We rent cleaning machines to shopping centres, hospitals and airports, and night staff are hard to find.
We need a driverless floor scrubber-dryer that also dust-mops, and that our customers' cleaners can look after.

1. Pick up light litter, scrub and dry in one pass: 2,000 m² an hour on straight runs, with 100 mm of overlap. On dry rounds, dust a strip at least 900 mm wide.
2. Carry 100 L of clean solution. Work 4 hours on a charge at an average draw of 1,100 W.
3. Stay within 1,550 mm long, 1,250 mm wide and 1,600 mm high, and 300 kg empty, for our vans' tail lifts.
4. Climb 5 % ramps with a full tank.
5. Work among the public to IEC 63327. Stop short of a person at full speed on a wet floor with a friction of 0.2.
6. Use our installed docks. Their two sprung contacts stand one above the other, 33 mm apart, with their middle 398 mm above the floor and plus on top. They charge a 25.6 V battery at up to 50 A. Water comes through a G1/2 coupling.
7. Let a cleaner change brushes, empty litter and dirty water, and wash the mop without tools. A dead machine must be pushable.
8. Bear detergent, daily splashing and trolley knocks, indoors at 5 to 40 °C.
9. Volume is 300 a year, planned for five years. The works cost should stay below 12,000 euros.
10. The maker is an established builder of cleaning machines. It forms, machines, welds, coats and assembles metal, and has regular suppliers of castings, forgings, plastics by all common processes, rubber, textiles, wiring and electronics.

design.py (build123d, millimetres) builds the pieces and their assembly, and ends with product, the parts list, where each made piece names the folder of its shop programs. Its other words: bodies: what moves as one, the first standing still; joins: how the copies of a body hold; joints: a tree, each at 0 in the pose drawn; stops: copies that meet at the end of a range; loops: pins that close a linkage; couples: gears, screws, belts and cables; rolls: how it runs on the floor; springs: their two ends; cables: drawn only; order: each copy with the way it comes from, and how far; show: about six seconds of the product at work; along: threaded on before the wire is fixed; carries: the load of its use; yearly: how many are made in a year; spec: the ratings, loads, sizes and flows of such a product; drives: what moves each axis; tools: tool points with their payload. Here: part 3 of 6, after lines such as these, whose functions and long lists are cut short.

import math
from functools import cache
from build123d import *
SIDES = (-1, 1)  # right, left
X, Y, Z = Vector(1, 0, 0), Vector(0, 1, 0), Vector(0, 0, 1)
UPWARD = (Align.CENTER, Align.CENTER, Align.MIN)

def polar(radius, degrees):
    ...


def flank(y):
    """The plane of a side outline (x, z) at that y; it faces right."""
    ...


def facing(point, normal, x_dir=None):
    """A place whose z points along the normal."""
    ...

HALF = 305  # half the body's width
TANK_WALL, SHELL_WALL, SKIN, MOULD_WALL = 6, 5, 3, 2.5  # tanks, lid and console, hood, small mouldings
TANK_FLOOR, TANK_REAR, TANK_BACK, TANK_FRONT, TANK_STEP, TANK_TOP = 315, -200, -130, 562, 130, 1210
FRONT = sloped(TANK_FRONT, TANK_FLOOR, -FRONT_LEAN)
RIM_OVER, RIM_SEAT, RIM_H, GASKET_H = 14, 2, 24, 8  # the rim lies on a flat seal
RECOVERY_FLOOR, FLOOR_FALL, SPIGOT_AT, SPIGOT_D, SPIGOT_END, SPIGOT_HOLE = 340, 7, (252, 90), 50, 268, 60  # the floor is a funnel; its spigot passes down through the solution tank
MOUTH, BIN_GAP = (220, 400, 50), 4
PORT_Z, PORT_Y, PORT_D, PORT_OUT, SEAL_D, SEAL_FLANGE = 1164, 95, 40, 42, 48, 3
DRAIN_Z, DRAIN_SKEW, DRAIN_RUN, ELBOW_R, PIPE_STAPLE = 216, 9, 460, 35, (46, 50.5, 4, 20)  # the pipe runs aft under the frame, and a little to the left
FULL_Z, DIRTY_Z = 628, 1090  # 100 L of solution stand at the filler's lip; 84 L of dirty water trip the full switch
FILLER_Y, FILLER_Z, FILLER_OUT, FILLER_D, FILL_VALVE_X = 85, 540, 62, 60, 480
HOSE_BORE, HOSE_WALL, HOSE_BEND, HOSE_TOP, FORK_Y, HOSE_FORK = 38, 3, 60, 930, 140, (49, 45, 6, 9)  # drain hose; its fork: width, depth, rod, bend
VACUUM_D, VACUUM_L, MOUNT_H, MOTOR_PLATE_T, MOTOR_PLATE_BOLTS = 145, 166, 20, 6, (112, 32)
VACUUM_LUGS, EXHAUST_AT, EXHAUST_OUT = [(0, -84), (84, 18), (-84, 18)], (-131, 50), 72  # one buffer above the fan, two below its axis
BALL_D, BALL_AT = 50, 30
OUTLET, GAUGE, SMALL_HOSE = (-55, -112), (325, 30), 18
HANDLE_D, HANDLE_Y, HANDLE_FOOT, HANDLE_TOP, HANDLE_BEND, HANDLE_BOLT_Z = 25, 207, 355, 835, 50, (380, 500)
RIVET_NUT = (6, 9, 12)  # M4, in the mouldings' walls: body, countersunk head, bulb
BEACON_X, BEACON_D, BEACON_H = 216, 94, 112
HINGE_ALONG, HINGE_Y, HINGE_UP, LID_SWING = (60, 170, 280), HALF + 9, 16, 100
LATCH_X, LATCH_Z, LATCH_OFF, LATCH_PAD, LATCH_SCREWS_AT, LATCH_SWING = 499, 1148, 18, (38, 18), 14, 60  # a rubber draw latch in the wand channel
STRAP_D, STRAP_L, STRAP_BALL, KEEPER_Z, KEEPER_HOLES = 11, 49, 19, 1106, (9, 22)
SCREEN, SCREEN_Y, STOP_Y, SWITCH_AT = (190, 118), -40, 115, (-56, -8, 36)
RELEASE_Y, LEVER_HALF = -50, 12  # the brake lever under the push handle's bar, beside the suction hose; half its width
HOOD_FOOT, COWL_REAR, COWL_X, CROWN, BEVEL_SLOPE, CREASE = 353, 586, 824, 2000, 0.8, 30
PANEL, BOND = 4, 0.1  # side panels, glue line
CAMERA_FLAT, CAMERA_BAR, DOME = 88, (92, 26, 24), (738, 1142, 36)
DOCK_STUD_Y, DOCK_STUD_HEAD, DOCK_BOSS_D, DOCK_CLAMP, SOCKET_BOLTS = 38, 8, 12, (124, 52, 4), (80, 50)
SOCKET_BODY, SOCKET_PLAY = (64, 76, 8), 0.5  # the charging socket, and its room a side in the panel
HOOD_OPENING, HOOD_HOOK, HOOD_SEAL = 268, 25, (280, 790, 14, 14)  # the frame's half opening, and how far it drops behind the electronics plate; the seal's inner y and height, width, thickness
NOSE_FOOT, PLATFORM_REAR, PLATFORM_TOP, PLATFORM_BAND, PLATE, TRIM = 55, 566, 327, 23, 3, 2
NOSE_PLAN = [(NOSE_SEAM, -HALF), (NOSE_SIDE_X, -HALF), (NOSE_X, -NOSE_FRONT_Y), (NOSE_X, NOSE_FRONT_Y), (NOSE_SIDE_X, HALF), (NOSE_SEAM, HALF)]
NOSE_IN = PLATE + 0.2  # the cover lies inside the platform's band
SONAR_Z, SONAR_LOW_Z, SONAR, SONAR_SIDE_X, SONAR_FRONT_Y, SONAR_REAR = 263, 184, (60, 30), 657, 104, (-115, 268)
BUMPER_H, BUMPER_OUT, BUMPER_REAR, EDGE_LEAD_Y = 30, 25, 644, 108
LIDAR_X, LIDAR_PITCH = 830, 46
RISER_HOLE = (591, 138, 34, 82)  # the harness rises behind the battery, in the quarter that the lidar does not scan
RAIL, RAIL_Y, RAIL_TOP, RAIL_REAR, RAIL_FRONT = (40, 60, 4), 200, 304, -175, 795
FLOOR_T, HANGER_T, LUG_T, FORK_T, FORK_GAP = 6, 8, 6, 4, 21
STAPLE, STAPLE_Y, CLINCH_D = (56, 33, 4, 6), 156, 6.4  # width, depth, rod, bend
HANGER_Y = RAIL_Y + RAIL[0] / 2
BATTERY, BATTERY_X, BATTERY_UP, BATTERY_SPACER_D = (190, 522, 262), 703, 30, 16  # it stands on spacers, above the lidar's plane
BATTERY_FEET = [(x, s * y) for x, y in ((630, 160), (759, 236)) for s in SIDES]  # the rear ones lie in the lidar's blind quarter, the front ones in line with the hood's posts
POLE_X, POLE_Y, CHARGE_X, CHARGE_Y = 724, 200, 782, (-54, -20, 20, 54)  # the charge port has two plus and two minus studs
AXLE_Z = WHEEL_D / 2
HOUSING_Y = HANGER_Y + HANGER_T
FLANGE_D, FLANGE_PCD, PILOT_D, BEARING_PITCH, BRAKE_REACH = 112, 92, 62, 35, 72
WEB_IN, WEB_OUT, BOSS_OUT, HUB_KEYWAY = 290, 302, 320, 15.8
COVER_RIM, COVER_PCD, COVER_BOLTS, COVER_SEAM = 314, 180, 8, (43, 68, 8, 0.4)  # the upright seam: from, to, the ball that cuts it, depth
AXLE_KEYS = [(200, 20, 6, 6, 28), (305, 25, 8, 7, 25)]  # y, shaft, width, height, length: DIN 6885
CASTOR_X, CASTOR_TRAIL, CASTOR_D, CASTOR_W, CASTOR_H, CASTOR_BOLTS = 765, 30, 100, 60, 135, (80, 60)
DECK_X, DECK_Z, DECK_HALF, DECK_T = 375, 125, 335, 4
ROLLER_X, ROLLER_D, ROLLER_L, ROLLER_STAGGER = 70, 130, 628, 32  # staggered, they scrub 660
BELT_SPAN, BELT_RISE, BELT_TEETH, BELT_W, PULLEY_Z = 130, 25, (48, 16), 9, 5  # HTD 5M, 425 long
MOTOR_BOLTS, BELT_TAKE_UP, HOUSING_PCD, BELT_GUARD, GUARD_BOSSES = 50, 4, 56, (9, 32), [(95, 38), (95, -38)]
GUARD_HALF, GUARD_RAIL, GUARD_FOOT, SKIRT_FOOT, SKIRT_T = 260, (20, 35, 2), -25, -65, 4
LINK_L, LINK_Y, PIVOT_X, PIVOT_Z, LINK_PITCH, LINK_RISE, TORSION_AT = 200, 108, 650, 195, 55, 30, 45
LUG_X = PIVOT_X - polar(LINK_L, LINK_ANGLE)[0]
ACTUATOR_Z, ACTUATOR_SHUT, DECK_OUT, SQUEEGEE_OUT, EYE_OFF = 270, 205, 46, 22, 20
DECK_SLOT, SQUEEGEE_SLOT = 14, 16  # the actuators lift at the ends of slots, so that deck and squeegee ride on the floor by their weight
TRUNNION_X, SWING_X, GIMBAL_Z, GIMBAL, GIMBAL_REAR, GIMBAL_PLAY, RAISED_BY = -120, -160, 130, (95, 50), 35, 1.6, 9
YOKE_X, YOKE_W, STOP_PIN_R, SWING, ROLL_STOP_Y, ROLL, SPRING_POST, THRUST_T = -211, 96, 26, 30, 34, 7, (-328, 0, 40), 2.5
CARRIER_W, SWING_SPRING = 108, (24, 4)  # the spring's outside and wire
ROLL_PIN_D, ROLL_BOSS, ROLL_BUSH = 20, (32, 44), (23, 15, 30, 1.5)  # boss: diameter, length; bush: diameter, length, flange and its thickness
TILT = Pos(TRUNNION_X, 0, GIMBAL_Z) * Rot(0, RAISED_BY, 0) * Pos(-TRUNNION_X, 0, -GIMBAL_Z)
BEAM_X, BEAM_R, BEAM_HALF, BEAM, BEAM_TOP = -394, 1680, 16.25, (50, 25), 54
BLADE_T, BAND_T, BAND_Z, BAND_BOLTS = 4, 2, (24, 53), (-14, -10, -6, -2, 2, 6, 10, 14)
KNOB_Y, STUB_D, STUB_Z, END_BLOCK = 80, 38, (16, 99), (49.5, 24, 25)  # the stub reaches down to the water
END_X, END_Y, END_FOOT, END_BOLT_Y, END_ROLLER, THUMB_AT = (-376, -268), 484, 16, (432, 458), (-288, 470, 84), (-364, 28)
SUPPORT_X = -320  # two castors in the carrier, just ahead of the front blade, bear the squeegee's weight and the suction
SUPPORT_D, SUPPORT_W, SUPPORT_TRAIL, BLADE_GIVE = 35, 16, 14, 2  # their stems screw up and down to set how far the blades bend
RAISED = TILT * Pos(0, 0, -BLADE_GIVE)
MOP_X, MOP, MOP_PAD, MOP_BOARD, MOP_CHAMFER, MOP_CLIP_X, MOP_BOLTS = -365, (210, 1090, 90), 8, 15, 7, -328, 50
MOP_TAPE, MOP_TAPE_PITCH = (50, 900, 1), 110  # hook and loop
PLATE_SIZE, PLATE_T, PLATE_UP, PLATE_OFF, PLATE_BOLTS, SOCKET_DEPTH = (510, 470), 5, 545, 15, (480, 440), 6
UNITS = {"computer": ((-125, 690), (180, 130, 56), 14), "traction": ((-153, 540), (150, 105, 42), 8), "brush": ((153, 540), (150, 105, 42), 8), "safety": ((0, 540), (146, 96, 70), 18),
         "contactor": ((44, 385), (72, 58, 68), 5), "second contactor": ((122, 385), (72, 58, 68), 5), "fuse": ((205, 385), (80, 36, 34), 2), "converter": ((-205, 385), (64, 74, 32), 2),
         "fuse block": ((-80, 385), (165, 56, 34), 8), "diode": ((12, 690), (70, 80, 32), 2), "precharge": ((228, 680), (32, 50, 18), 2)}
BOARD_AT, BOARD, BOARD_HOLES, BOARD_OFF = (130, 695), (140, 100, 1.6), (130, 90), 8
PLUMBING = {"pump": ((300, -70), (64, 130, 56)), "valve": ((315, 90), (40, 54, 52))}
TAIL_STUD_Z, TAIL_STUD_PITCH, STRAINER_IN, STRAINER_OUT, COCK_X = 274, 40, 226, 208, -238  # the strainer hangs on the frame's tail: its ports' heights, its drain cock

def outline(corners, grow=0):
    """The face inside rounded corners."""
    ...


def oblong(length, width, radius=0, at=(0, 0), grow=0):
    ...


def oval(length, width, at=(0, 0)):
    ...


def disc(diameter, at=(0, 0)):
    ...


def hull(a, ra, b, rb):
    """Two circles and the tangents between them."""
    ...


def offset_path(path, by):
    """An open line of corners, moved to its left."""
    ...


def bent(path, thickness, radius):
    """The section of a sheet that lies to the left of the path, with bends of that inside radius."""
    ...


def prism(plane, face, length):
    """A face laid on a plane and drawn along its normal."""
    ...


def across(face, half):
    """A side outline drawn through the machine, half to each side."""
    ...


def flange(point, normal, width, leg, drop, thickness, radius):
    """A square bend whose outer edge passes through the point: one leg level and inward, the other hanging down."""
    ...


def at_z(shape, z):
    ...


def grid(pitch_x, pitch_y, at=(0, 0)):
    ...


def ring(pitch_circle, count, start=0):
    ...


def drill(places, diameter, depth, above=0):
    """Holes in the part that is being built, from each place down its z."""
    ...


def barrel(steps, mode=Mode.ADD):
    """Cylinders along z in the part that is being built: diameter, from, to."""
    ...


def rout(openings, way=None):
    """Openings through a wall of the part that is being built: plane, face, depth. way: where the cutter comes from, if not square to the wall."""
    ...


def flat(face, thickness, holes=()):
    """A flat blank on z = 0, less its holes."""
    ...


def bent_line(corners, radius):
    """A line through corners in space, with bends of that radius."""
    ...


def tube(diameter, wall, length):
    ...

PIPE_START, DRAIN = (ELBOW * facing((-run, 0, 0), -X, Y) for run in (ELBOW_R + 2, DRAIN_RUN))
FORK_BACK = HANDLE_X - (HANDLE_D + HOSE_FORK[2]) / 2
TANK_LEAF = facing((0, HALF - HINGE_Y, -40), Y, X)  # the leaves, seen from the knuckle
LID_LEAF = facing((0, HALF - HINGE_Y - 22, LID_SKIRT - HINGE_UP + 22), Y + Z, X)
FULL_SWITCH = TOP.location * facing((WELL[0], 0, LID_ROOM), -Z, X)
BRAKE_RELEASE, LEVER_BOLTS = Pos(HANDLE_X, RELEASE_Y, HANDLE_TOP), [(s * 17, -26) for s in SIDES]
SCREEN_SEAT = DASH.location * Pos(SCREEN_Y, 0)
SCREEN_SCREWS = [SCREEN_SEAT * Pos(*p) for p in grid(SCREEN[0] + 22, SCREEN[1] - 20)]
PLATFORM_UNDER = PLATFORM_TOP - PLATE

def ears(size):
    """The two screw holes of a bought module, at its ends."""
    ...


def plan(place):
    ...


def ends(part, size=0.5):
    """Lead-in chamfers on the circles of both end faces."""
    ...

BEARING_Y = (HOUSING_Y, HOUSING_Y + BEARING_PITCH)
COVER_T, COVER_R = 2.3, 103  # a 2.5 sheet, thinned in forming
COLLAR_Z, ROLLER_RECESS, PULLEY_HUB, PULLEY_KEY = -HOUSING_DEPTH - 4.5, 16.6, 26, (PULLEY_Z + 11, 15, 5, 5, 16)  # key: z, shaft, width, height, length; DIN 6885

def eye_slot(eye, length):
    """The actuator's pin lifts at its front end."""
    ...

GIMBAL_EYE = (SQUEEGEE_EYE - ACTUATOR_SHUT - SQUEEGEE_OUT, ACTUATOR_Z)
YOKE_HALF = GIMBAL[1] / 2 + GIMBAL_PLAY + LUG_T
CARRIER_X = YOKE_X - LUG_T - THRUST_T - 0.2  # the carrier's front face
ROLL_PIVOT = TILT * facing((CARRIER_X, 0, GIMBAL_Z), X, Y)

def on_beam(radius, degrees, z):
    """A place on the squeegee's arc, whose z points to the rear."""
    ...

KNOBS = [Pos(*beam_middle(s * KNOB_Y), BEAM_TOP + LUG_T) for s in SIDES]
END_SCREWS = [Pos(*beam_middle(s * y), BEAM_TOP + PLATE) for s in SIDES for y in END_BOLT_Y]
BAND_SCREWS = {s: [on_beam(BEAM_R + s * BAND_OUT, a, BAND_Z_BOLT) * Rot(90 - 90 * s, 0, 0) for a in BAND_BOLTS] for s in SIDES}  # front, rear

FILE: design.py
def make_gimbal_block():
    with BuildPart() as block:
        with Locations((GIMBAL[0] / 2 - GIMBAL_REAR, 0)):
            Box(GIMBAL[0], GIMBAL[1], GIMBAL[1])
        drill([(0, 0, GIMBAL[1] / 2), facing((TRUNNION_X - SWING_X, GIMBAL[1] / 2, 0), Y)], 12, GIMBAL[1])
        drill([facing((-STOP_PIN_R, 0, -GIMBAL[1] / 2), -Z)], 10, 22)
    return block.part


def make_gimbal_lever():
    """About the trunnion; it stands on the block."""
    x, z = tuple(Vector(GIMBAL_EYE[0] - TRUNNION_X, GIMBAL_EYE[1] - GIMBAL_Z).rotate(Axis.Z, RAISED_BY))[:2]
    return flat(outline([(-12, GIMBAL[1] / 2), (20, GIMBAL[1] / 2), (x + 13, z + 10, 9), (x - SQUEEGEE_SLOT - 8, z + 10, 9)]), FORK_T, [eye_slot((x, z), SQUEEGEE_SLOT)])


def make_yoke():
    web = YOKE_X - LUG_T - SWING_X
    with BuildPart() as yoke:
        add(across(bent([(20, YOKE_HALF), (web, YOKE_HALF), (web, -YOKE_HALF), (20, -YOKE_HALF)], LUG_T, 8), YOKE_W / 2))
        add(prism(Plane.XY.offset(-50), outline([(web - 1, -YOKE_W / 2 - 1), (-44, -YOKE_W / 2 - 1), (13, -13, 10), (13, 13, 10), (-44, YOKE_W / 2 + 1), (web - 1, YOKE_W / 2 + 1)]), 100), mode=Mode.INTERSECT)
        drill([(0, 0, YOKE_HALF)], 10.2, 2 * YOKE_HALF)
        with BuildSketch(Plane.XY.offset(-YOKE_HALF)):  # its ends stop the swing
            SlotArc(Edge.make_circle(STOP_PIN_R, start_angle=180 - SWING + 0.8, end_angle=180 + SWING - 0.8), 10.8)
        extrude(amount=LUG_T, mode=Mode.SUBTRACT)
        drill([facing((web, 0, 0), -X)], ROLL_PIN_D, LUG_T)
        drill([facing((web, ROLL_STOP_Y, 0), -X)], 8, LUG_T)
    return yoke.part


ROLL_PIN_L = YOKE_X - CARRIER_X + ROLL_BOSS[1] + ROLL_BUSH[3] + 0.2


def make_roll_pin():
    """Welded into the yoke; the carrier rocks on it."""
    with BuildPart() as pin:
        barrel([(ROLL_PIN_D - 0.03, 0, ROLL_PIN_L)])
        ends(pin, 0.8)
        drill([(0, 0, ROLL_PIN_L)], 8, 24)
    return pin.part


def make_roll_boss():
    """Welded into the carrier; it takes a bush at each end."""
    with BuildPart() as boss:
        add(tube(ROLL_BOSS[0], (ROLL_BOSS[0] - ROLL_BUSH[0]) / 2, ROLL_BOSS[1]))
        ends(boss)
    return boss.part


def make_carrier():
    pivot, rear = RAISED.inverse() * ROLL_PIVOT, BEAM_X - 26
    half = [(CARRIER_X + 1, -CARRIER_W / 2), (-250, -CARRIER_W / 2, 25), (SUPPORT_X + 18, -KNOB_Y - 24, 25), (rear, -KNOB_Y - 24, 8)]
    with BuildPart() as carrier:
        add(across(bent([(rear - 1, BEAM_TOP), (CARRIER_X, BEAM_TOP), (CARRIER_X, pivot.position.Z + 24)], LUG_T, 8), KNOB_Y + 30))
        add(prism(Plane.XY, outline(half + [(x, -y, *r) for x, y, *r in half[::-1]]), 200), mode=Mode.INTERSECT)
        for at, width in [(plan(knob), 9) for knob in KNOBS] + [((BEAM_X, 0), STUB_D + 6)]:  # open to the rear, so that the beam breaks away
            rout([(Plane.XY.offset(BEAM_TOP + LUG_T), oval(80, width, (at[0] - 40 + width / 2, at[1])), LUG_T + 1)])
        drill([pivot], ROLL_BOSS[0] + 0.3, LUG_T)
        drill([pivot * Pos(ROLL_STOP_Y, 0)], 21.3, LUG_T)  # its rim stops the roll on a screw's head
        drill([(SPRING_POST[0], 0, BEAM_TOP + LUG_T)], 10, LUG_T)
        drill([(SUPPORT_X, s * KNOB_Y, BEAM_TOP + LUG_T) for s in SIDES], 8, LUG_T)
    return carrier.part


SWING_HOOKS = [(TILT * Pos(x, 0, SPRING_POST[2])).position for x in (SWING_X - STOP_PIN_R - 5, SPRING_POST[0] + 5)]


def make_swing_spring():
    return tube(*SWING_SPRING, round((SWING_HOOKS[0] - SWING_HOOKS[1]).length, 1))


# ---- Squeegee and mop

def beam_arc(inner, outer, low, high):
    """An upright strip bent to the squeegee's arc; inner and outer are measured back from its middle line."""
    axis = Axis((BEAM_X + BEAM_R, 0, 0), Z)
    return Solid.revolve(Plane.XZ * oblong(outer - inner, high - low, at=(BEAM_X - (inner + outer) / 2, (low + high) / 2)), 2 * BEAM_HALF, axis).rotate(axis, -BEAM_HALF)


def make_beam():
    with BuildPart() as beam:
        add(beam_arc(-BEAM[0] / 2, BEAM[0] / 2, BEAM_TOP - BEAM[1], BEAM_TOP))
        drill([(BEAM_X, 0, BEAM_TOP)], STUB_D + 0.1, BEAM[1])
        drill([(*plan(p), BEAM_TOP) for p in KNOBS], 8, BEAM[1])
        drill([(*plan(p), BEAM_TOP) for p in END_SCREWS], 6, BEAM[1])
        drill([p * Pos(0, 0, -BLADE_T - BAND_T) for s in SIDES for p in BAND_SCREWS[s]], 5, 14, 1)
    return beam.part


def arc_strip(side, inner, thickness, low, high, notches=()):
    with BuildPart() as strip:
        add(beam_arc(*sorted((side * inner, side * (inner + thickness))), low, high))
        drill(BAND_SCREWS[side], 5.5, 10, 2)
        for angle in notches:
            rout([(Plane(on_beam(BEAM_R - inner + 1, angle, low)), oblong(6, 16), thickness + 3)])
    return strip.part


def make_front_blade():
    return arc_strip(-1, BEAM[0] / 2, BLADE_T, 0, BEAM_TOP, range(-12, 13, 4))  # the notches let the water in


def make_rear_blade():
    return arc_strip(1, BEAM[0] / 2, BLADE_T, 0, BEAM_TOP)


def make_front_band():
    return arc_strip(-1, BEAM[0] / 2 + BLADE_T, BAND_T, *BAND_Z)


def make_rear_band():
    return arc_strip(1, BEAM[0] / 2 + BLADE_T, BAND_T, *BAND_Z)


def make_hose_stub():
    return tube(STUB_D, 2, STUB_Z[1] - STUB_Z[0])


def make_end_block():
    """Closes the suction channel between the blades."""
    return flat(oblong(*END_BLOCK[:2]), END_BLOCK[2])


def make_left_end_bracket():
    with BuildPart() as bracket:
        add(flange((sum(END_X) / 2, END_Y + PLATE, BEAM_TOP + PLATE), Y, END_X[1] - END_X[0], 68, BEAM_TOP + PLATE - END_FOOT, PLATE, PLATE))
        drill(END_SCREWS[2:], 6.6, PLATE)
        drill([(*END_ROLLER[:2], BEAM_TOP + PLATE)], 8.4, PLATE)
        drill([facing((THUMB_AT[0], END_Y + PLATE, THUMB_AT[1]), Y)], 5.5, PLATE)
    return bracket.part


def make_right_end_bracket():
    with BuildPart() as bracket:
        add(make_left_end_bracket())
        mirror(about=Plane.XZ, mode=Mode.REPLACE)
    return bracket.part


def make_end_roller():
    with BuildPart() as roller:
        barrel([(24, 0, 15), (END_ROLLER[2], 15, 30)])
        chamfer([e for e in roller.edges().filter_by(GeomType.CIRCLE) if e.radius > 20], 3)
        barrel([(10.2, 0, 30), (19, 24.7, 30)], Mode.SUBTRACT)
    return roller.part


MOP_UNDER = MOP_PAD + 2 * MOP_TAPE[2]
MOP_TOP = MOP_UNDER + MOP_BOARD
MOP_SCREWS = [Pos(MOP_CLIP_X + u * MOP_BOLTS / 2, s * (END_Y + 16), MOP_TOP + PLATE) for s in SIDES for u in SIDES]
THUMB_SCREWS = [RAISED * facing((THUMB_AT[0], s * (END_Y + PLATE), THUMB_AT[1]), Y * s) for s in SIDES]


def make_mop_board():
    with BuildPart() as board:
        with BuildSketch():
            RectangleRounded(*MOP)
        extrude(amount=MOP_BOARD)
        chamfer(at_z(board, MOP_BOARD), MOP_CHAMFER)
        drill([(plan(p)[0] - MOP_X, plan(p)[1], MOP_BOARD) for p in MOP_SCREWS], 3.2, MOP_BOARD)
    return board.part


def make_mop_pad():
    """Loop tape is ironed onto its back; it peels off the board's hook tape to be washed."""
    return flat(oblong(*MOP, grow=2), MOP_PAD)


def make_mop_clip():
    """About its middle, with the upright leg's outer face on y = 0; the two clinch nut holes let it serve both ends."""
    thumb = THUMB_SCREWS[0].position
    with BuildPart() as clip:
        add(prism(Plane.YZ.offset(-58), bent([(-PLATE, thumb.Z - MOP_TOP + 8), (-PLATE, 0), (26, 0)], PLATE, PLATE), 116))
        drill([(s * MOP_BOLTS / 2, 16, PLATE) for s in SIDES], 4.5, PLATE)
        drill([facing((s * (thumb.X - MOP_CLIP_X), 0, thumb.Z - MOP_TOP), Y) for s in SIDES], CLINCH_D, PLATE)
    return clip.part


# ---- Electronics

PLATE_FACE = FRONT.location * Pos(0, 0, PLATE_OFF + PLATE_T)

UNIT_SEATS = {name: PLATE_FACE * Pos(*at) for name, (at, size, sockets) in UNITS.items()}
UNIT_SCREWS = [UNIT_SEATS[name] * Pos(*p, PLATE) for name, (at, size, sockets) in UNITS.items() for p in ears(size)]
BOARD_POSTS = [PLATE_FACE * Pos(*p) for p in grid(*BOARD_HOLES, BOARD_AT)]


def make_electronics_plate():
    holes = [*[disc(6.6, p) for p in grid(*PLATE_BOLTS, (0, PLATE_UP))], *[disc(3, p) for p in grid(*BOARD_HOLES, BOARD_AT)], *[disc(4, (at[0] + u, at[1] + v)) for at, size, sockets in UNITS.values() for u, v in ears(size)]]
    return flat(oblong(*PLATE_SIZE, 10, (0, PLATE_UP)), PLATE_T, holes)


def make_cleaning_board():
    return flat(oblong(*BOARD[:2]), BOARD[2], [disc(3.2, p) for p in grid(*BOARD_HOLES)])


def make_drain_pipe():
    return tube(PORT_D, 3, DRAIN_RUN - ELBOW_R - 2)


# ---- Bought parts, to their catalogue sizes

def socket(size, top, depth):
    add(prism(Plane.XY.offset(top), outline([polar(size / math.sqrt(3), 60 * k) for k in range(6)]), -depth), mode=Mode.SUBTRACT)


def make_cap_screw(d, length):
    """ISO 4762"""
    head, key = {3: (5.5, 2.5), 4: (7, 3), 5: (8.5, 4), 6: (10, 5), 8: (13, 6)}[d]
    with BuildPart() as screw:
        barrel([(d, -length, 0), (head, 0, d)])
        socket(key, d, d / 2)
    return screw.part


def make_button_screw(d, length):
    """ISO 7380"""
    with BuildPart() as screw:
        barrel([(d, -length, 0)])
        Cone(0.95 * d, 0.5 * d, 0.55 * d, align=UPWARD)
        socket(0.6 * d, 0.55 * d, 0.3 * d)
    return screw.part


def make_washer_screw(d, length):
    """A cap screw with a captive washer; z = 0 is under the washer."""
    with BuildPart() as screw:
        add(Pos(0, 0, 1.6) * make_cap_screw(d, length))
        barrel([(2 * d, 0, 1.6)])
    return screw.part


def make_tapping_screw(d, length):
    with BuildPart() as screw:
        barrel([(d, -length, 0), (1.9 * d, 0, 0.7 * d)])
        fillet(at_z(screw, 0.7 * d), 0.4 * d)
    return screw.part


def hexagon(across_flats, height, bore=0):
    return flat(outline([polar(across_flats / math.sqrt(3), 60 * k) for k in range(6)]), height, [disc(bore)] if bore else [])


def make_hex_bolt(d, length):
    """ISO 4017"""
    with BuildPart() as bolt:
        add(hexagon(13, 5.3))
        barrel([(d, -length, 0)])
    return bolt.part


def make_shoulder_screw(shoulder):
    """ISO 7379, shoulder 10, thread M8; z = 0 is the shoulder's end."""
    with BuildPart() as screw:
        barrel([(8, -13, 0), (9.97, 0, shoulder), (16, shoulder, shoulder + 7)])
        socket(5, shoulder + 7, 4.2)
    return screw.part


def make_guide_screw():
    """Shoulder 10 x 10, thread M8, with a knurled head that is undone by hand; z = 0 is the shoulder's end."""
    with BuildPart() as screw:
        barrel([(8, -13, 0), (9.97, 0, 10), (19, 10, 26)])
        chamfer(at_z(screw, 26), 1)
    return screw.part


def make_lock_nut():
    """ISO 10511 M8"""
    with BuildPart() as nut:
        add([hexagon(13, 6.8, 8), Pos(0, 0, 6.8) * tube(12, 2, 2.4)])
    return nut.part


def make_small_lock_nut(d):
    """ISO 10511"""
    flats, height, whole = {4: (7, 3.2, 5), 5: (8, 4.7, 6.2)}[d]
    with BuildPart() as nut:
        add([hexagon(flats, height, d), tube(flats - 0.5, (flats - 0.5 - d) / 2, whole)])
    return nut.part


def make_weld_stud():
    """ISO 13918 PT, M5 x 16"""
    with BuildPart() as stud:
        barrel([(6.5, 0, 1), (5, 1, 16)])
    return stud.part


def make_rivet_nut(wall):
    """As set: the neck has folded into a bulb behind the wall. It is closed at its inner end."""
    body, head, bulb = RIVET_NUT
    with BuildPart() as nut:
        barrel([(body, -wall - 13, 0), (bulb, -wall - 1.5, -wall)])
        add(Solid.make_cone(body / 2, head / 2, (head - body) / 2, Plane.XY.offset((body - head) / 2)))
        barrel([(4.6, -wall - 1.5, 0), (4, -wall - 12, 0)], Mode.SUBTRACT)
    return nut.part


def make_cable_lug():
    """A tube lug for 10 mm2 and M6; the lead leaves along -x."""
    with BuildPart() as lug:
        add([prism(Plane.XY, oval(22, 11, (-5.5, 0)), 2), prism(Plane((-11, 0, 3.3), z_dir=-X), disc(6.8), 9.5)])
        drill([(0, 0, 2)], 6.4, 2)
    return lug.part


def make_clevis_pin(d, grip, groove, clip):
    with BuildPart() as pin:
        barrel([(1.6 * d, 0, 2), (d - 0.03, -grip, 0), (groove, -grip - clip - 0.05, -grip), (d - 0.03, -grip - clip - 2.5, -grip - clip - 0.05)])
    return pin.part


def make_clip(groove, outside, thickness):
    """A retaining ring, open on one side."""
    return flat(disc(outside), thickness, [disc(groove), oblong(outside, 0.8 * groove, at=(outside / 2, 0))])


def make_circlip(groove, back, lug, thickness):
    """DIN 471"""
    with BuildPart() as clip:
        with BuildSketch():
            add([disc(groove + 1.6 * back, (0, 0.2 * back)), oblong(lug * 2.8, groove, at=(0, -groove)) & disc(groove + 2 * lug)])
            add([disc(groove), oblong(lug, groove, at=(0, -groove / 2))], mode=Mode.SUBTRACT)
        extrude(amount=thickness)
    return clip.part


def make_bearing_ring(bore, outside, width):
    with BuildPart() as race:
        add(tube(outside, (outside - bore) / 2, width))
        ends(race, 0.3)
    return race.part


def make_bush():
    with BuildPart() as bush:
        barrel([(12, -LUG_T, 0), (18, 0, 1)])
        barrel([(10.05, -LUG_T, 1)], Mode.SUBTRACT)
    return bush.part


def make_insert(d):
    """Closed at its inner end."""
    with BuildPart() as insert:
        barrel([(d + 3, -18, 0)])
        drill([(0, 0, 0)], d, 16)
    return insert.part


def make_boss(d, flange_d, height, body):
    """Moulded round its insert. Its flange fuses to the tank's wall, and it is closed to the water; z = 0 is the insert's face."""
    with BuildPart() as boss:
        barrel([(flange_d, -height, 0), (body - 0.3, -21, 0)])  # the body spins freely in its hole
        chamfer(at_z(boss, -21), 2)
        drill([(0, 0, 0)], d + 3, 18)
    return boss.part


def make_set_screw(d, length, point):
    """ISO 4026 or ISO 4028; point: diameter and length."""
    with BuildPart() as screw:
        barrel([(d, point[1] - length, 0), (point[0], -length, 0)])
        socket(d / 2, 0, 2)
    return screw.part


def make_standoff(d, across_flats, length):
    with BuildPart() as standoff:
        add(hexagon(across_flats, length))
        barrel([(d, -2 * d, 0)])
        drill([(0, 0, length)], d, 2 * d)
    return standoff.part


def make_key(width, height, length):
    return flat(oval(length, width), height)


def make_rod(d, length):
    return flat(disc(d), length)


def make_necked_pin(d, length, neck):
    """DIN 1469; a spring's hook lies in the neck."""
    with BuildPart() as pin:
        barrel([(d, 0, neck - 0.2 * d), (0.7 * d, neck - 0.2 * d, neck + 0.2 * d), (d, neck + 0.2 * d, length)])
    return pin.part


def make_sleeve(bore, collar, shank):
    """A collar above z = 0 and a shank below it, each as diameter and length."""
    with BuildPart() as sleeve:
        barrel([(collar[0], 0, collar[1]), (shank[0], -shank[1], 0)])
        barrel([(bore, -shank[1], collar[1])], Mode.SUBTRACT)
    return sleeve.part


def make_beaded_seal(pipe, hole, flange_d, flange_h):
    """Buttons into a tank's wall between its flange and a bead, and is tight on the pipe; z = 0 is the wall's outside."""
    with BuildPart() as seal:
        barrel([(flange_d, 0, flange_h), (hole + 1, -TANK_WALL, 0)])
        add(Solid.make_cone(hole / 2 - 1, hole / 2 + 3, 5, Plane.XY.offset(-TANK_WALL - 5)))
        barrel([(pipe - 1.5, -TANK_WALL - 5, flange_h)], Mode.SUBTRACT)
        chamfer([e for e in seal.edges().filter_by(GeomType.CIRCLE) if e.radius < pipe / 2], 1.5)
    return seal.part


def make_bearing_cap():
    with BuildPart() as cap:
        barrel([(PULLEY_HUB + 2.6, -TRIM, 0), (PULLEY_HUB + 8, 0, 4.5)])
        barrel([(PULLEY_HUB - 2, -TRIM, 3)], Mode.SUBTRACT)
    return cap.part


def make_hood_seal():
    """Drawn at its free thickness; the hood squeezes it against the tank."""
    (y, top, width, thickness), foot = HOOD_SEAL, HOOD_FOOT - TANK_FLOOR + 1
    return flat(bent([(-y, foot), (-y, top), (y, top), (y, foot)], width, 20), thickness)


def make_harness_grommet():
    edge = lambda grow: oblong(*RISER_HOLE[2:], 12, grow=grow)
    with BuildPart() as grommet:
        add([prism(Plane.XY, edge(2), 2), prism(Plane.XY, edge(0), -PLATE - 1)])
        add(prism(Plane.XY.offset(2), edge(-1.5), -10), mode=Mode.SUBTRACT)
    return grommet.part


def make_star_knob():
    with BuildPart() as knob:
        barrel([(8, -24, 0), (18, 0, 8), (45, 8, 21)])
        drill([(*p, 21) for p in ring(54, 6)], 16, 13)
    return knob.part


def make_thumb_screw():
    with BuildPart() as screw:
        barrel([(5, -10, 0), (9, 0, 4), (18, 4, 11)])
        chamfer(at_z(screw, 11), 1)
    return screw.part


def make_tube_plug():
    with BuildPart() as plug:
        add([prism(Plane.XY, oblong(*GUARD_RAIL[:2], 3), 4), prism(Plane.XY, oblong(*GUARD_RAIL[:2], 3, grow=0.4 - GUARD_RAIL[2]), -12)])
        fillet(at_z(plug, 4), 2.5)
    return plug.part


# Wheel gearmotor, along z from the machine's middle

def make_gearbox():
    with BuildPart() as gearbox:
        barrel([(90, 135, HANGER_Y - 14), (FLANGE_D, HANGER_Y - 14, HANGER_Y), (PILOT_D, HANGER_Y, HANGER_Y + 3)])
        barrel([(36.1, 170, HANGER_Y + 3), (70, 150, 170)], Mode.SUBTRACT)
        drill([(*p, HANGER_Y) for p in ring(FLANGE_PCD, 4, 45)], 8, 14)
    return gearbox.part


def make_gearbox_output():
    with BuildPart() as output:
        barrel([(69, 150.1, 169.9), (36, 169.9, HANGER_Y + 2)])  # planet carrier, hollow shaft
        drill([(0, 0, HANGER_Y + 2)], 20, 46)
        add(prism(Plane.XY.offset(HANGER_Y + 2), oblong(12.8, 6, at=(6.4, 0)), -46), mode=Mode.SUBTRACT)
    return output.part


def make_wheel_motor():
    with BuildPart() as motor:
        add(prism(Plane.XY.offset(50), oblong(110, 110, 22), 85))
        add([prism(Plane.XY.offset(58), oblong(4, 126, at=(12 * k, 0)), 69) for k in range(-2, 3)])  # cooling ribs
        add(prism(Plane.XY.offset(70), oblong(14, 30, 3, (60, 0)), 30))  # socket
    return motor.part


def make_wheel_brake():
    with BuildPart() as brake:
        barrel([(88, 20, 50)])
        add([prism(Plane.XY.offset(z), oblong(40, 10, 2, (-58, 0)), 4) for z in (32, 46)])  # release lever, and the seat of its Bowden cable
        drill([(-BRAKE_REACH, 0, 50)], 5, 4)
    return brake.part


def make_wheel_encoder():
    return flat(disc(56), 16)


def make_castor_plate():
    with BuildPart() as plate:
        add(prism(Plane.XY.offset(CASTOR_H), oblong(100, 85, 10), -8))
        barrel([(80, CASTOR_H - 19, CASTOR_H - 8), (20, CASTOR_H - 27, CASTOR_H - 19), (30, CASTOR_H - 30, CASTOR_H - 27)])
        drill([(*p, CASTOR_H) for p in grid(*CASTOR_BOLTS)], 9, 8)
    return plate.part


def make_castor_fork():
    crown, axle = CASTOR_H - 26.9, (CASTOR_TRAIL, CASTOR_D / 2)
    with BuildPart() as fork:
        barrel([(78, crown, CASTOR_H - 19.05)])
        for y in (-CASTOR_W / 2 - 1, CASTOR_W / 2 + 6):
            add(prism(flank(y), outline([(-18, crown + 4), (axle[0] - 12, axle[1] - 12, 10), (axle[0] + 12, axle[1] - 12, 10), (24, crown + 4)]), 5))
        add(prism(flank(CASTOR_W / 2 + 9), disc(12, axle), CASTOR_W + 18))
        barrel([(20.1, crown, CASTOR_H)], Mode.SUBTRACT)
    return fork.part


def make_castor_hub():
    return tube(82, 34.95, CASTOR_W)


def make_castor_tyre():
    with BuildPart() as tyre:
        add(tube(CASTOR_D, (CASTOR_D - 82) / 2, CASTOR_W))
        fillet([e for e in tyre.edges().filter_by(GeomType.CIRCLE) if e.radius > 45], 5)
    return tyre.part


# Low stem castor of the squeegee; z = 0 is under its wheel

def make_support_stem():
    with BuildPart() as stem:
        barrel([(10, SUPPORT_D + 1.5, SUPPORT_D + 4.6), (30, SUPPORT_D + 4.6, SUPPORT_D + 12), (8, SUPPORT_D + 12, SUPPORT_D + 35)])
        socket(4, SUPPORT_D + 35, 4)
    return stem.part


def make_support_fork():
    crown, axle = SUPPORT_D + 1.5, (-SUPPORT_TRAIL, SUPPORT_D / 2)
    with BuildPart() as fork:
        barrel([(30, crown, crown + 3)])
        for y in (-SUPPORT_W / 2 - 0.5, SUPPORT_W / 2 + 2.5):
            add(prism(flank(y), outline([(-10, crown + 1), (axle[0] - 7, axle[1] - 6, 5), (axle[0] + 5, axle[1] - 6, 5), (10, crown + 1)]), 2))
        add(prism(flank(SUPPORT_W / 2 + 4), disc(5, axle), SUPPORT_W + 8))
        barrel([(10.1, crown, crown + 3)], Mode.SUBTRACT)
    return fork.part


def make_support_wheel():
    with BuildPart() as wheel:
        add(tube(SUPPORT_D, (SUPPORT_D - 5.1) / 2, SUPPORT_W))
        fillet([e for e in wheel.edges().filter_by(GeomType.CIRCLE) if e.radius > 10], 3)
    return wheel.part


# Linear actuator, 100 stroke: its rear eye is the origin, the pin lies along y, the rod points to +z and the motor lies at -x

def make_actuator_case():
    with BuildPart() as case:
        add(prism(Plane.XY.offset(14), oval(82, 44, (-19, 0)), 30))
        add(across(outline([(-10, 15), (-10, -10, 10), (10, -10, 10), (10, 15)]), 10))
        add(prism(Plane.XY.offset(44), disc(38, (-38, 0)), 58))
        barrel([(33, 44, ACTUATOR_SHUT - 17)])
        barrel([(20.1, 42, ACTUATOR_SHUT)], Mode.SUBTRACT)
        add(across(disc(6.4), 10), mode=Mode.SUBTRACT)
    return case.part


def make_actuator_rod():
    with BuildPart() as rod:
        barrel([(20, 44, ACTUATOR_SHUT + 9)])
        chamfer(at_z(rod, ACTUATOR_SHUT + 9), 2)
        add(across(disc(6.4, (0, ACTUATOR_SHUT)), 10), mode=Mode.SUBTRACT)
    return rod.part


# Brush drives, on the side plate's outer face

def make_brush_motor():
    with BuildPart() as motor:
        add(prism(Plane.XY.offset(-DECK_T), oblong(80, 80, 14), -132))
        barrel([(40, -DECK_T, -1), (60, -DECK_T - 148, -DECK_T - 132)])
        barrel([(12.05, -20, 0), (41, -110, -20)], Mode.SUBTRACT)
        drill([(*p, -DECK_T) for p in grid(MOTOR_BOLTS, MOTOR_BOLTS)], 5, 12)
    return motor.part


def make_brush_rotor():
    with BuildPart() as rotor:
        barrel([(40, -109.95, -20.05), (12, -20.05, PULLEY_Z + 22)])
        add(prism(Plane.XY.offset(PULLEY_Z - 1), oblong(2, 12, at=(6, 0)), 23), mode=Mode.SUBTRACT)  # flat
    return rotor.part


def pulley_d(teeth):
    return teeth * 5 / math.pi - 1.14


def make_pulley(teeth, bore, key=0):
    """HTD 5M; the hub with its set screw lies toward the plate."""
    with BuildPart() as pulley:
        barrel([(min(pulley_d(teeth), PULLEY_HUB), 0, 8), (pulley_d(teeth) + 5, 8, 9.5), (pulley_d(teeth), 9.5, 20.5), (pulley_d(teeth) + 5, 20.5, 22)])
        drill([(*p, 20.5) for p in ring(pulley_d(teeth) - 1, teeth)], 3, 11)
        drill([(0, 0, 22)], bore, 22)
        drill([facing((bore / 2 - 1, 0, 4), -X)], 4, 20)
        if key:
            add(prism(Plane.XY, oblong(bore / 2 + 2.3, key, at=(-bore / 4 - 1.15, 0)), 22), mode=Mode.SUBTRACT)  # DIN 6885 keyway
    return pulley.part


def make_belt():
    large, small = (pulley_d(teeth) / 2 for teeth in BELT_TEETH)
    return flat(hull((0, 0), large + 1.8, (BELT_SPAN, 0), small + 1.8), BELT_W, [hull((0, 0), large + 0.02, (BELT_SPAN, 0), small + 0.02)])


def make_roller():
    """Sixteen rows of tufts on a core whose end caps take the stub shafts and their cross pins."""
    with BuildPart() as roller:
        with BuildSketch(Plane.XY.offset(-ROLLER_L / 2)):
            Circle(ROLLER_D / 2)
            with PolarLocations(ROLLER_D / 2, 16, 11.25):
                Rectangle(50, 9, mode=Mode.SUBTRACT)
        extrude(amount=ROLLER_L)
        for s in SIDES:
            end = facing((0, 0, s * ROLLER_L / 2), Z * s, X)
            drill([end], 52, ROLLER_RECESS)
            drill([end], 20.1, 38)
            rout([(Plane(end), oblong(38, 5.1), 31)])
    return roller.part


# Sensors, lamps and controls: z = 0 is the face that they sit on

def make_sonar():
    slot = lambda grow: oblong(SONAR[0] - 6, SONAR[1] - 6, SONAR[1] / 2 - 3, grow=grow)
    with BuildPart() as sonar:
        add([prism(Plane.XY, oval(*SONAR), 4), prism(Plane.XY, slot(0.4), -TRIM - 2), prism(Plane.XY.offset(-TRIM), slot(1), -2), prism(Plane.XY, slot(-0.5), -20)])
        fillet(at_z(sonar, 4), 2)
        drill([(s * 14, 0, 4) for s in SIDES], 16, 0.8)
    return sonar.part


def make_pod_camera(window):
    length, width = window[3:]
    with BuildPart() as camera:
        add([prism(Plane.XY, oblong(length, width, 7), 2), prism(Plane.XY, oblong(length - 29, width - 13, 6), -26)])
        drill([(s * (length / 2 - 7), 0, 2) for s in SIDES], 2.6, 2)
    return camera.part


def make_camera_bar():
    with BuildPart() as camera:
        add([prism(Plane.XY, oblong(*CAMERA_BAR[:2], 6), -CAMERA_BAR[2]), prism(Plane.XY.offset(-SKIN - BOND), oblong(CAMERA_BAR[0] + 22, 20, 3), -2)])
        drill([(x, 0, 0) for x in (-30, 0, 30)], 10, 0.6)
    return camera.part


def make_dome_camera():
    with BuildPart() as camera:
        barrel([(20, -12, 0), (DOME[2] - 6, 0, 8)])
        with Locations((0, 0, DOME[2] / 2 + 1)):
            Sphere(DOME[2] / 2)
    return camera.part


def make_button(head, rise, stem, depth):
    """A round panel fitting."""
    with BuildPart() as fitting:
        barrel([(head, 0, rise), (stem, -depth, 0)])
        fillet(at_z(fitting, rise), min(rise, head / 2) / 2)
    return fitting.part


def make_stop_button():
    with BuildPart() as button:
        barrel([(22, -46, 0), (29.5, 0, 11), (20, 11, 20), (40, 20, 39)])
        fillet(at_z(button, 39), 9)
    return button.part


def make_screen():
    with BuildPart() as screen:
        add([prism(Plane.XY, oblong(SCREEN[0] + 36, SCREEN[1] + 12, 6), 4), prism(Plane.XY, oblong(*SCREEN, 6, grow=-0.5), -32)])
        rout([(Plane.XY.offset(4), oblong(156, 92), 0.6)])
        drill([SCREEN_SEAT.inverse() * p for p in SCREEN_SCREWS], 4.5, 0, 4)
    return screen.part


def make_lidar():
    with BuildPart() as lidar:
        add(prism(Plane.XY, oblong(60, 60, 6), -42))
        barrel([(50, 0, HOOD_FOOT - PLATFORM_UNDER - 2)])
        drill([(*p, 0) for p in grid(LIDAR_PITCH, LIDAR_PITCH)], 3, 10)
    return lidar.part


def make_beacon():
    with BuildPart() as beacon:
        with BuildSketch(Plane.XZ):
            add(outline([(0, 0), (BEACON_D / 2, 0), (BEACON_D / 2, BEACON_H, 30), (0, BEACON_H)]))
        revolve()
        add(prism(Plane.XY, oval(BEACON_D + 28, 16), 3))
        drill([(*p, 3) for p in ring(BEACON_D + 14, 2)], 4.5, 3)
    return beacon.part


def make_start_switch():
    with BuildPart() as switch:
        barrel([(22, -45, 0), (30, 0, 9), (19, 9, 20)])
        add(prism(Plane.XZ.offset(-1), oblong(20, 24, 5, (0, 30)), 2))  # key
    return switch.part


def make_brake_release():
    """A hand lever under the push handle's bar, drawn about the bar's axis. Squeezed, it forces its switch's two contacts open before the brakes lift."""
    with BuildPart() as release:
        add(across(oblong(52, 36, at=(0, -32)), LEVER_HALF))
        add(prism(Plane.YZ.offset(-8), outline([(0, -30), (0, -42), (140, -74, 5), (140, -62, 5)]), 16))
        drill([facing((x, -LEVER_HALF, z), -Y) for x, z in LEVER_BOLTS], 5, 14)
    return release.part


def make_lever_plate():
    """Welded under the push handle's bar, and drawn about the bar's axis; it takes the brake lever."""
    return flat(outline([(-26, -38, 6), (26, -38, 6), (26, -16, 4), (16, -4), (-16, -4), (-26, -16, 4)]), FORK_T, [disc(HANDLE_D), *[disc(5.5, p) for p in LEVER_BOLTS]])


def make_full_switch():
    reach = FULL_SWITCH.position.Z - DIRTY_Z
    with BuildPart() as switch:
        barrel([(20, -10, 0), (28, 0, 4), (10, 4, reach + 18), (28, reach - 14, reach + 14)])
    return switch.part


def make_led_strip(length, width):
    return flat(oblong(length + 12, width + 10, 3), 4)


def make_safety_edge():
    """A rubber contact strip, bent round the nose."""
    path = offset_path([(BUMPER_REAR + 4, -HALF), *NOSE_PLAN[1:-1], (BUMPER_REAR + 4, HALF)], NOSE_IN - 0.1)
    with BuildPart() as edge:
        with BuildSketch():
            add(bent(path[::-1], BUMPER_OUT, 6.1))
        extrude(amount=BUMPER_H)
        inner = Plane.XY * bent(path[::-1], 1, 6.1)
        fillet([e for z in (0, BUMPER_H) for e in at_z(edge, z) if e.distance_to(inner.moved(Pos(0, 0, z))) > BUMPER_OUT / 2], 9)
    return edge.part


def make_charge_socket():
    with BuildPart() as socket_:
        add([prism(Plane.XY, oblong(SOCKET_BOLTS[0] + 12, 82, 9), 3), prism(Plane.XY, oblong(*SOCKET_BODY), -28)])
        drill([(s * 14, 0, 3) for s in SIDES], 14, 22)
        drill([(0, 22, 3)], 7, 22)  # pilot contact
        drill([(*p, 3) for p in grid(*SOCKET_BOLTS)], 4.5, 3)
    return socket_.part


def socket_row(size, count):
    """Along the lower edge; if they do not fit there, half of them along the upper."""
    row = count if size[0] / count > 12 else count // 2
    return [((k % row + 0.5) * size[0] / row - size[0] / 2, (14 - size[1] / 2) * (1 if k < row else -1)) for k in range(count)]


def make_module(size, sockets=0, ribs=0):
    """A boxed unit with a screw ear at each end, cooling ribs and a row of sockets."""
    length, width, height = size
    with BuildPart() as module:
        add([prism(Plane.XY, oblong(length, width, 4), height), prism(Plane.XY, oblong(min(length, 30), width + 26, 3), PLATE)])
        if ribs:
            rout([(Plane.XY.offset(height), oblong(5, width, at=((k - (ribs - 1) / 2) * length / (ribs + 1), 30)), 12) for k in range(ribs)])
        if sockets:
            rout([(Plane.XY.offset(height), oblong(11, 14, 1, at), SOCKET_DEPTH) for at in socket_row(size, sockets)])
        drill([(*p, PLATE) for p in ears(size)], 4.5, PLATE)
    return module.part


def make_pump():
    size = PLUMBING["pump"][1]
    with BuildPart() as pump:
        add(prism(Plane.XY, oblong(30, size[1] + 26, 3), PLATE))
        add(prism(Plane((0, -size[1] / 2, size[2] / 2), x_dir=X, z_dir=Y), disc(size[2] - 4), size[1] - 40))
        add(prism(Plane.XY, oblong(size[0], 42, 8, (0, size[1] / 2 - 21)), size[2]))
        drill([(*p, PLATE) for p in ears(size)], 4.5, PLATE)
    return pump.part


def make_strainer():
    """The solution passes a shut-off tap and a screen in the bowl below; a cock ahead of the tap empties the tank. x = 0 is the back of its ear."""
    low, high, bowl = STRAINER_OUT - 10, STRAINER_IN + 14, -32
    with BuildPart() as strainer:
        add([prism(Plane.YZ, face, -PLATE) for face in (oblong(TAIL_STUD_PITCH + 20, 24, 5, (0, TAIL_STUD_Z)), oblong(22, TAIL_STUD_Z - high, at=(0, (TAIL_STUD_Z + high) / 2)))])
        add(prism(Plane.XY.offset(low), oblong(74, 30, 3, (-37, 0)), high - low))
        add([prism(Plane.XY.offset(low), disc(44, (bowl, 0)), -58), prism(Plane.XY.offset(high), disc(16, (bowl + 4, 0)), 8), prism(Plane.XY.offset(high + 8), oval(34, 8, (bowl + 4, 0)), 14)])
        fillet(at_z(strainer, low - 58), 10)
        add(prism(Plane.XY.offset(high), disc(SMALL_HOSE + 2, (COCK_X - RAIL_REAR + TRIM, 0)), 20))
        add(prism(Plane.YZ.offset(-74), oblong(8, 30, 3, (0, STRAINER_IN)), -16))  # the cock's wing
        drill([facing((0, s * TAIL_STUD_PITCH / 2, TAIL_STUD_Z), X) for s in SIDES], 5.5, PLATE)
    return strainer.part


def make_twin_clip():
    """Springs onto the handle's tube, and takes the solution's drain hose."""
    jaws = ((HANDLE_D, 0, -1), (SMALL_HOSE, (HANDLE_D + SMALL_HOSE) / 2 + 3, 1))
    with BuildPart() as clip:
        with BuildSketch():
            add([disc(d + 3, (0, y)) for d, y, way in jaws] + [oblong(5, 3, at=(0, HANDLE_D / 2 + 1.5))])
            add([disc(d, (0, y)) for d, y, way in jaws] + [oblong(d - 2, d, at=(0, y + way * d / 2)) for d, y, way in jaws], mode=Mode.SUBTRACT)
        extrude(amount=16)
    return clip.part


def make_battery():
    with BuildPart() as battery:
        Box(*BATTERY, align=UPWARD)
        fillet(battery.edges().filter_by(Axis.Z), 14)
        chamfer(at_z(battery, BATTERY[2]), 5)
        add([prism(Plane.XY.offset(BATTERY[2]), disc(22, (POLE_X - BATTERY_X, s * POLE_Y)), 14) for s in SIDES])  # poles
        add([prism(Plane.XY.offset(BATTERY[2]), disc(14, (CHARGE_X - BATTERY_X, y)), 14) for y in CHARGE_Y])  # charge port
        drill([facing((x - BATTERY_X, y, 0), -Z) for x, y in BATTERY_FEET], 8, 18)
    return battery.part


# Air and water

def make_vacuum_motor():
    (x, y), tangent = EXHAUST_AT, Plane((0, EXHAUST_AT[1], 40), x_dir=Y, z_dir=-X)
    with BuildPart() as motor:
        barrel([(VACUUM_D, 0, 70), (104, 70, VACUUM_L - 16), (42, VACUUM_L - 16, VACUUM_L)])
        barrel([(35, VACUUM_L - 20, VACUUM_L)], Mode.SUBTRACT)  # outlet of the cooling air
        add([prism(Plane.XY, hull((0, 0), 30, p, 11), 4) for p in VACUUM_LUGS])
        add([prism(tangent, disc(38), -x), prism(Plane.XY.offset(18), disc(42, (x, y)), EXHAUST_OUT - 18)])  # exhaust, with its elbow
        drill([(*p, 4) for p in VACUUM_LUGS], 6.6, 4)
        barrel([(SEAL_D, 0, 20), (VACUUM_D - 10, 20, 60)], Mode.SUBTRACT)
        add([prism(tangent, disc(32), -x), prism(Plane.XY.offset(21), disc(35, (x, y)), EXHAUST_OUT)], mode=Mode.SUBTRACT)
    return motor.part


def make_rubber_mount():
    with BuildPart() as mount:
        barrel([(6, -8, 0), (20, 0, MOUNT_H)])
        drill([(0, 0, MOUNT_H)], 6, 10)
    return mount.part


def make_port():
    with BuildPart() as port:
        barrel([(PORT_D, -70, PORT_OUT), (PORT_D + 12, SEAL_FLANGE, SEAL_FLANGE + 4)])
        barrel([(PORT_D - 5, -70, PORT_OUT)], Mode.SUBTRACT)
        ends(port, 1)
    return port.part


def make_basket():
    """A slotted cup that is pushed over a port's inner end in a rubber seal."""
    with BuildPart() as basket:
        add(prism(Plane.XY.offset(-52), oblong(90, 100, 14, (0, 22)), -80))
        add(prism(Plane.XY.offset(-68), oblong(90, 100, 14, (0, 22), -2), -62), mode=Mode.SUBTRACT)
        drill([(0, 0, -52)], SEAL_D, 18)
        rout([(Plane((0, 0, -132), x_dir=X, z_dir=-Z), oval(64, 5, (0, -14 * k)), 3) for k in range(-1, 5)])
    return basket.part


def make_bulkhead(flange_d, stem, bore, out, depth):
    with BuildPart() as fitting:
        barrel([(stem, -depth, 0), (flange_d, 0, 4), (bore + 4, 4, out)])
        barrel([(bore, -depth, out)], Mode.SUBTRACT)
    return fitting.part


def make_filler():
    """An elbow whose neck stands upright, with its cap; the tank cannot be filled above its lip."""
    neck, lip = Plane((0, 0, FILLER_OUT), z_dir=X), FULL_Z - FILLER_Z
    with BuildPart() as filler:
        barrel([(PORT_D, -14, FILLER_OUT), (56, 0, 4)])
        add([prism(neck.offset(-24), disc(FILLER_D), lip + 24), prism(neck.offset(lip - 10), disc(FILLER_D + 8), 16)])
        barrel([(PORT_D - 6, -14, FILLER_OUT)], Mode.SUBTRACT)
        add(prism(neck.offset(-21), disc(FILLER_D - 6), lip + 21), mode=Mode.SUBTRACT)
    return filler.part


HOSE_X = FORK_BACK - HOSE_FORK[2] / 2 - HOSE_BORE / 2 - HOSE_WALL


def make_drain_hose():
    """Stowed in its fork; taken out, it reaches a gully behind the mop."""
    start = DRAIN * Pos(0, 0, 2 * BALL_AT + 1)
    bow = (start * Pos(0, 0, 36 + HOSE_BEND)).position
    with BuildPart() as hose:
        with BuildSketch(Plane(start)):
            Circle(HOSE_BORE / 2 + HOSE_WALL)
            Circle(HOSE_BORE / 2, mode=Mode.SUBTRACT)
        sweep(path=bent_line([start.position, bow, (bow.X, bow.Y, 560), (HOSE_X, FORK_Y, 760), (HOSE_X, FORK_Y, HOSE_TOP)], HOSE_BEND))
    return hose.part


def make_drain_elbow():
    """About the corner of its two axes; one socket takes the recovery tank's spigot, the other the pipe."""
    seat, bore = SPIGOT_END - DRAIN_Z - 2, PORT_D - 0.5
    with BuildPart() as elbow:
        with BuildSketch(Plane.XY.offset(seat)):
            Circle(PORT_D / 2 + 4)
            Circle(bore / 2, mode=Mode.SUBTRACT)
        sweep(path=bent_line([(0, 0, seat), (0, 0, 0), (-ELBOW_R - 30, 0, 0)], ELBOW_R))
        barrel([(SPIGOT_D + 8, seat - 4, seat + 32)])
        barrel([(bore, seat - 4, seat), (SPIGOT_D - 0.5, seat, seat + 32)], Mode.SUBTRACT)
    return elbow.part


def make_drain_valve():
    with BuildPart() as valve:
        barrel([(52, -18, 0), (62, 0, 2 * BALL_AT), (HOSE_BORE + 1, 2 * BALL_AT, 2 * BALL_AT + 32)])
        barrel([(PORT_D + 0.1, -18, 0), (32, 0, 2 * BALL_AT + 32)], Mode.SUBTRACT)
        with Locations((0, 0, BALL_AT)):
            Sphere(BALL_D / 2 + 0.02, mode=Mode.SUBTRACT)
        drill([facing((0, -32, BALL_AT), -Y)], 12.05, 12)
    return valve.part


def make_drain_ball():
    """Shut, with its handle across the pipe."""
    with BuildPart() as ball:
        with Locations((0, 0, BALL_AT)):
            Sphere(BALL_D / 2)
        stem = Plane((0, -20, BALL_AT), x_dir=X, z_dir=-Y)
        add([prism(stem, disc(12), 12), prism(stem.offset(12), oval(72, 16), 14)])
        drill([facing((BALL_D, 0, BALL_AT), X)], 32, 2 * BALL_D)
    return ball.part


def make_gasket():
    """Pushed over the edge of the recovery tank's mouth."""
    with BuildPart() as gasket:
        add([prism(Plane.XY, oblong(*MOUTH, grow=14), GASKET_H), prism(Plane.XY, oblong(*MOUTH), -TANK_WALL)])
        add(prism(Plane.XY.offset(-TANK_WALL), oblong(*MOUTH, grow=-4), 20), mode=Mode.SUBTRACT)
    return gasket.part


# Lid latch. Anchor and strap are drawn about their pin, with y upward and z outward

def make_latch_anchor():
    back = 5 + PLATE - LATCH_OFF
    with BuildPart() as anchor:
        add(prism(Plane.XY.offset(back), oblong(*LATCH_PAD, 3), TRIM))
        for x in (-STRAP_D / 2 - 0.3 - TRIM, STRAP_D / 2 + 0.3):
            add(prism(Plane.YZ.offset(x), outline([(-6, back), (6, back), (6, 6, 5), (-6, 6, 5)]), TRIM))
        add(prism(Plane.YZ.offset(-STRAP_D / 2 - 1), disc(4), STRAP_D + 2))
        drill([(s * LATCH_SCREWS_AT, 0, back + TRIM) for s in SIDES], 4.5, TRIM)
    return anchor.part


def make_latch_strap():
    """Drawn stretched, with its ball under the keeper."""
    grip = STRAP_L + 18
    with BuildPart() as strap:
        add([prism(Plane.YZ.offset(-STRAP_D / 2), disc(14), STRAP_D), prism(Plane.XZ, disc(STRAP_D - 0.2), grip), prism(Plane.YZ.offset(-17), disc(12, (-grip, 0)), 34)])
        with Locations((0, -STRAP_L)):
            Sphere(STRAP_BALL / 2)
        add(prism(Plane.YZ.offset(-STRAP_D), disc(4.1), 2 * STRAP_D), mode=Mode.SUBTRACT)
    return strap.part


def make_latch_keeper():
    """A fork whose tips are turned down in front of the ball; y = 0 is its underside."""
    tip = LATCH_OFF + 6
    with BuildPart() as keeper:
        add(prism(Plane.YZ.offset(-12), bent([(-5, tip + 5), (0, tip), (0, 0), (KEEPER_HOLES[1] + 6, 0)], TRIM, TRIM), 24))
        add(prism(Plane.XZ.offset(-10), oblong(STRAP_D + 1, 40, STRAP_D / 2 + 0.5, (0, LATCH_OFF + 13)), 20), mode=Mode.SUBTRACT)
        drill([(0, up, TRIM) for up in KEEPER_HOLES], 4.5, TRIM)
    return keeper.part


def hinge_leaf(leaf, away, knuckles, pin, stop):
    """away: the side of its screws on which the leaf runs out."""
    edge = (leaf * Pos(0, -9 * away, 1.5)).position
    with BuildPart() as part:
        add(prism(Plane(leaf), oblong(56, 32, 3, (0, 5 * away)), 3))
        for x, length in knuckles:
            add([prism(Plane.YZ.offset(x), disc(12), length), prism(Plane.YZ.offset(x), hull((0, 0), 2.5, (edge.Y, edge.Z), 1.4), length)])
        add(prism(Plane.YZ.offset(knuckles[0][0]), outline([polar(r, a) for r, a in stop]), -2 * knuckles[0][0]))
        add(prism(Plane.YZ.offset(-28), disc(6 if pin else 6.05), 56), mode=Mode.ADD if pin else Mode.SUBTRACT)
        drill([leaf * Pos(s * 18, 0, 3) for s in SIDES], 4.5, 3)
    return part.part


def make_tank_leaf():
    return hinge_leaf(TANK_LEAF, 1, [(-28, 16), (12, 16)], True, [(6.5, -80), (11, -80), (11, -112), (6.5, -112)])


def make_lid_leaf():
    return hinge_leaf(LID_LEAF, -1, [(-11.9, 23.8)], False, [(5, LID_SWING - 80), (11, LID_SWING - 80), (11, LID_SWING - 50), (5, LID_SWING - 50)])


# ---- Places

def upright(x, y, z, thickness, turn=0):
    """Places a flat blank along the machine, with its inner face at y."""
    return flank(y + thickness * (y > 0)).location * Pos(x, z) * Rot(0, 0, turn)


def each(places, piece):
    return [place * piece for place in places]


def lifted(places, by):
    return [place * Pos(0, 0, by) for place in places]


def raised(places):
    return [RAISED * place for place in places]


def tilted(places):
    return [TILT * place for place in places]

RAIL_Z = RAIL_TOP - RAIL[1] / 2
DRIVES = [facing((0, 0, AXLE_Z), Y * s, X) for s in SIDES]
WHEEL_BEARINGS = [drive * Pos(0, 0, y) for drive in DRIVES for y in BEARING_Y]
KEYS = [[drive * facing((shaft / 2 - height / 2 - 0.5, 0, y), X, Z) for drive in DRIVES] for y, shaft, width, height, length in AXLE_KEYS]
HOUSING_SCREWS = [drive * Pos(*p, HOUSING_Y + 10) for drive in DRIVES for p in ring(FLANGE_PCD, 4, 45)]
COVER_POSTS = [drive * Pos(*p, WEB_OUT) * Rot(0, 0, 30 + 360 * k / COVER_BOLTS) for drive in DRIVES for k, p in enumerate(ring(COVER_PCD, COVER_BOLTS))]
COVER_SCREWS = lifted(COVER_POSTS, COVER_RIM - WEB_OUT + COVER_T)
CASTOR_WHEEL = facing((CASTOR_X + CASTOR_TRAIL, -CASTOR_W / 2, CASTOR_D / 2), Y)

FRAME_PIVOTS = [(PIVOT_X, s, PIVOT_Z + up) for up in (0, LINK_PITCH) for s in SIDES]  # lower right, lower left, upper right, upper left
DECK_PIVOTS = [(LUG_X, s, z + LINK_RISE) for x, s, z in FRAME_PIVOTS]
LINK_BUSHES = [facing((x, s * (LINK_Y + LUG_T), z), Y * s) for x, s, z in FRAME_PIVOTS + DECK_PIVOTS]
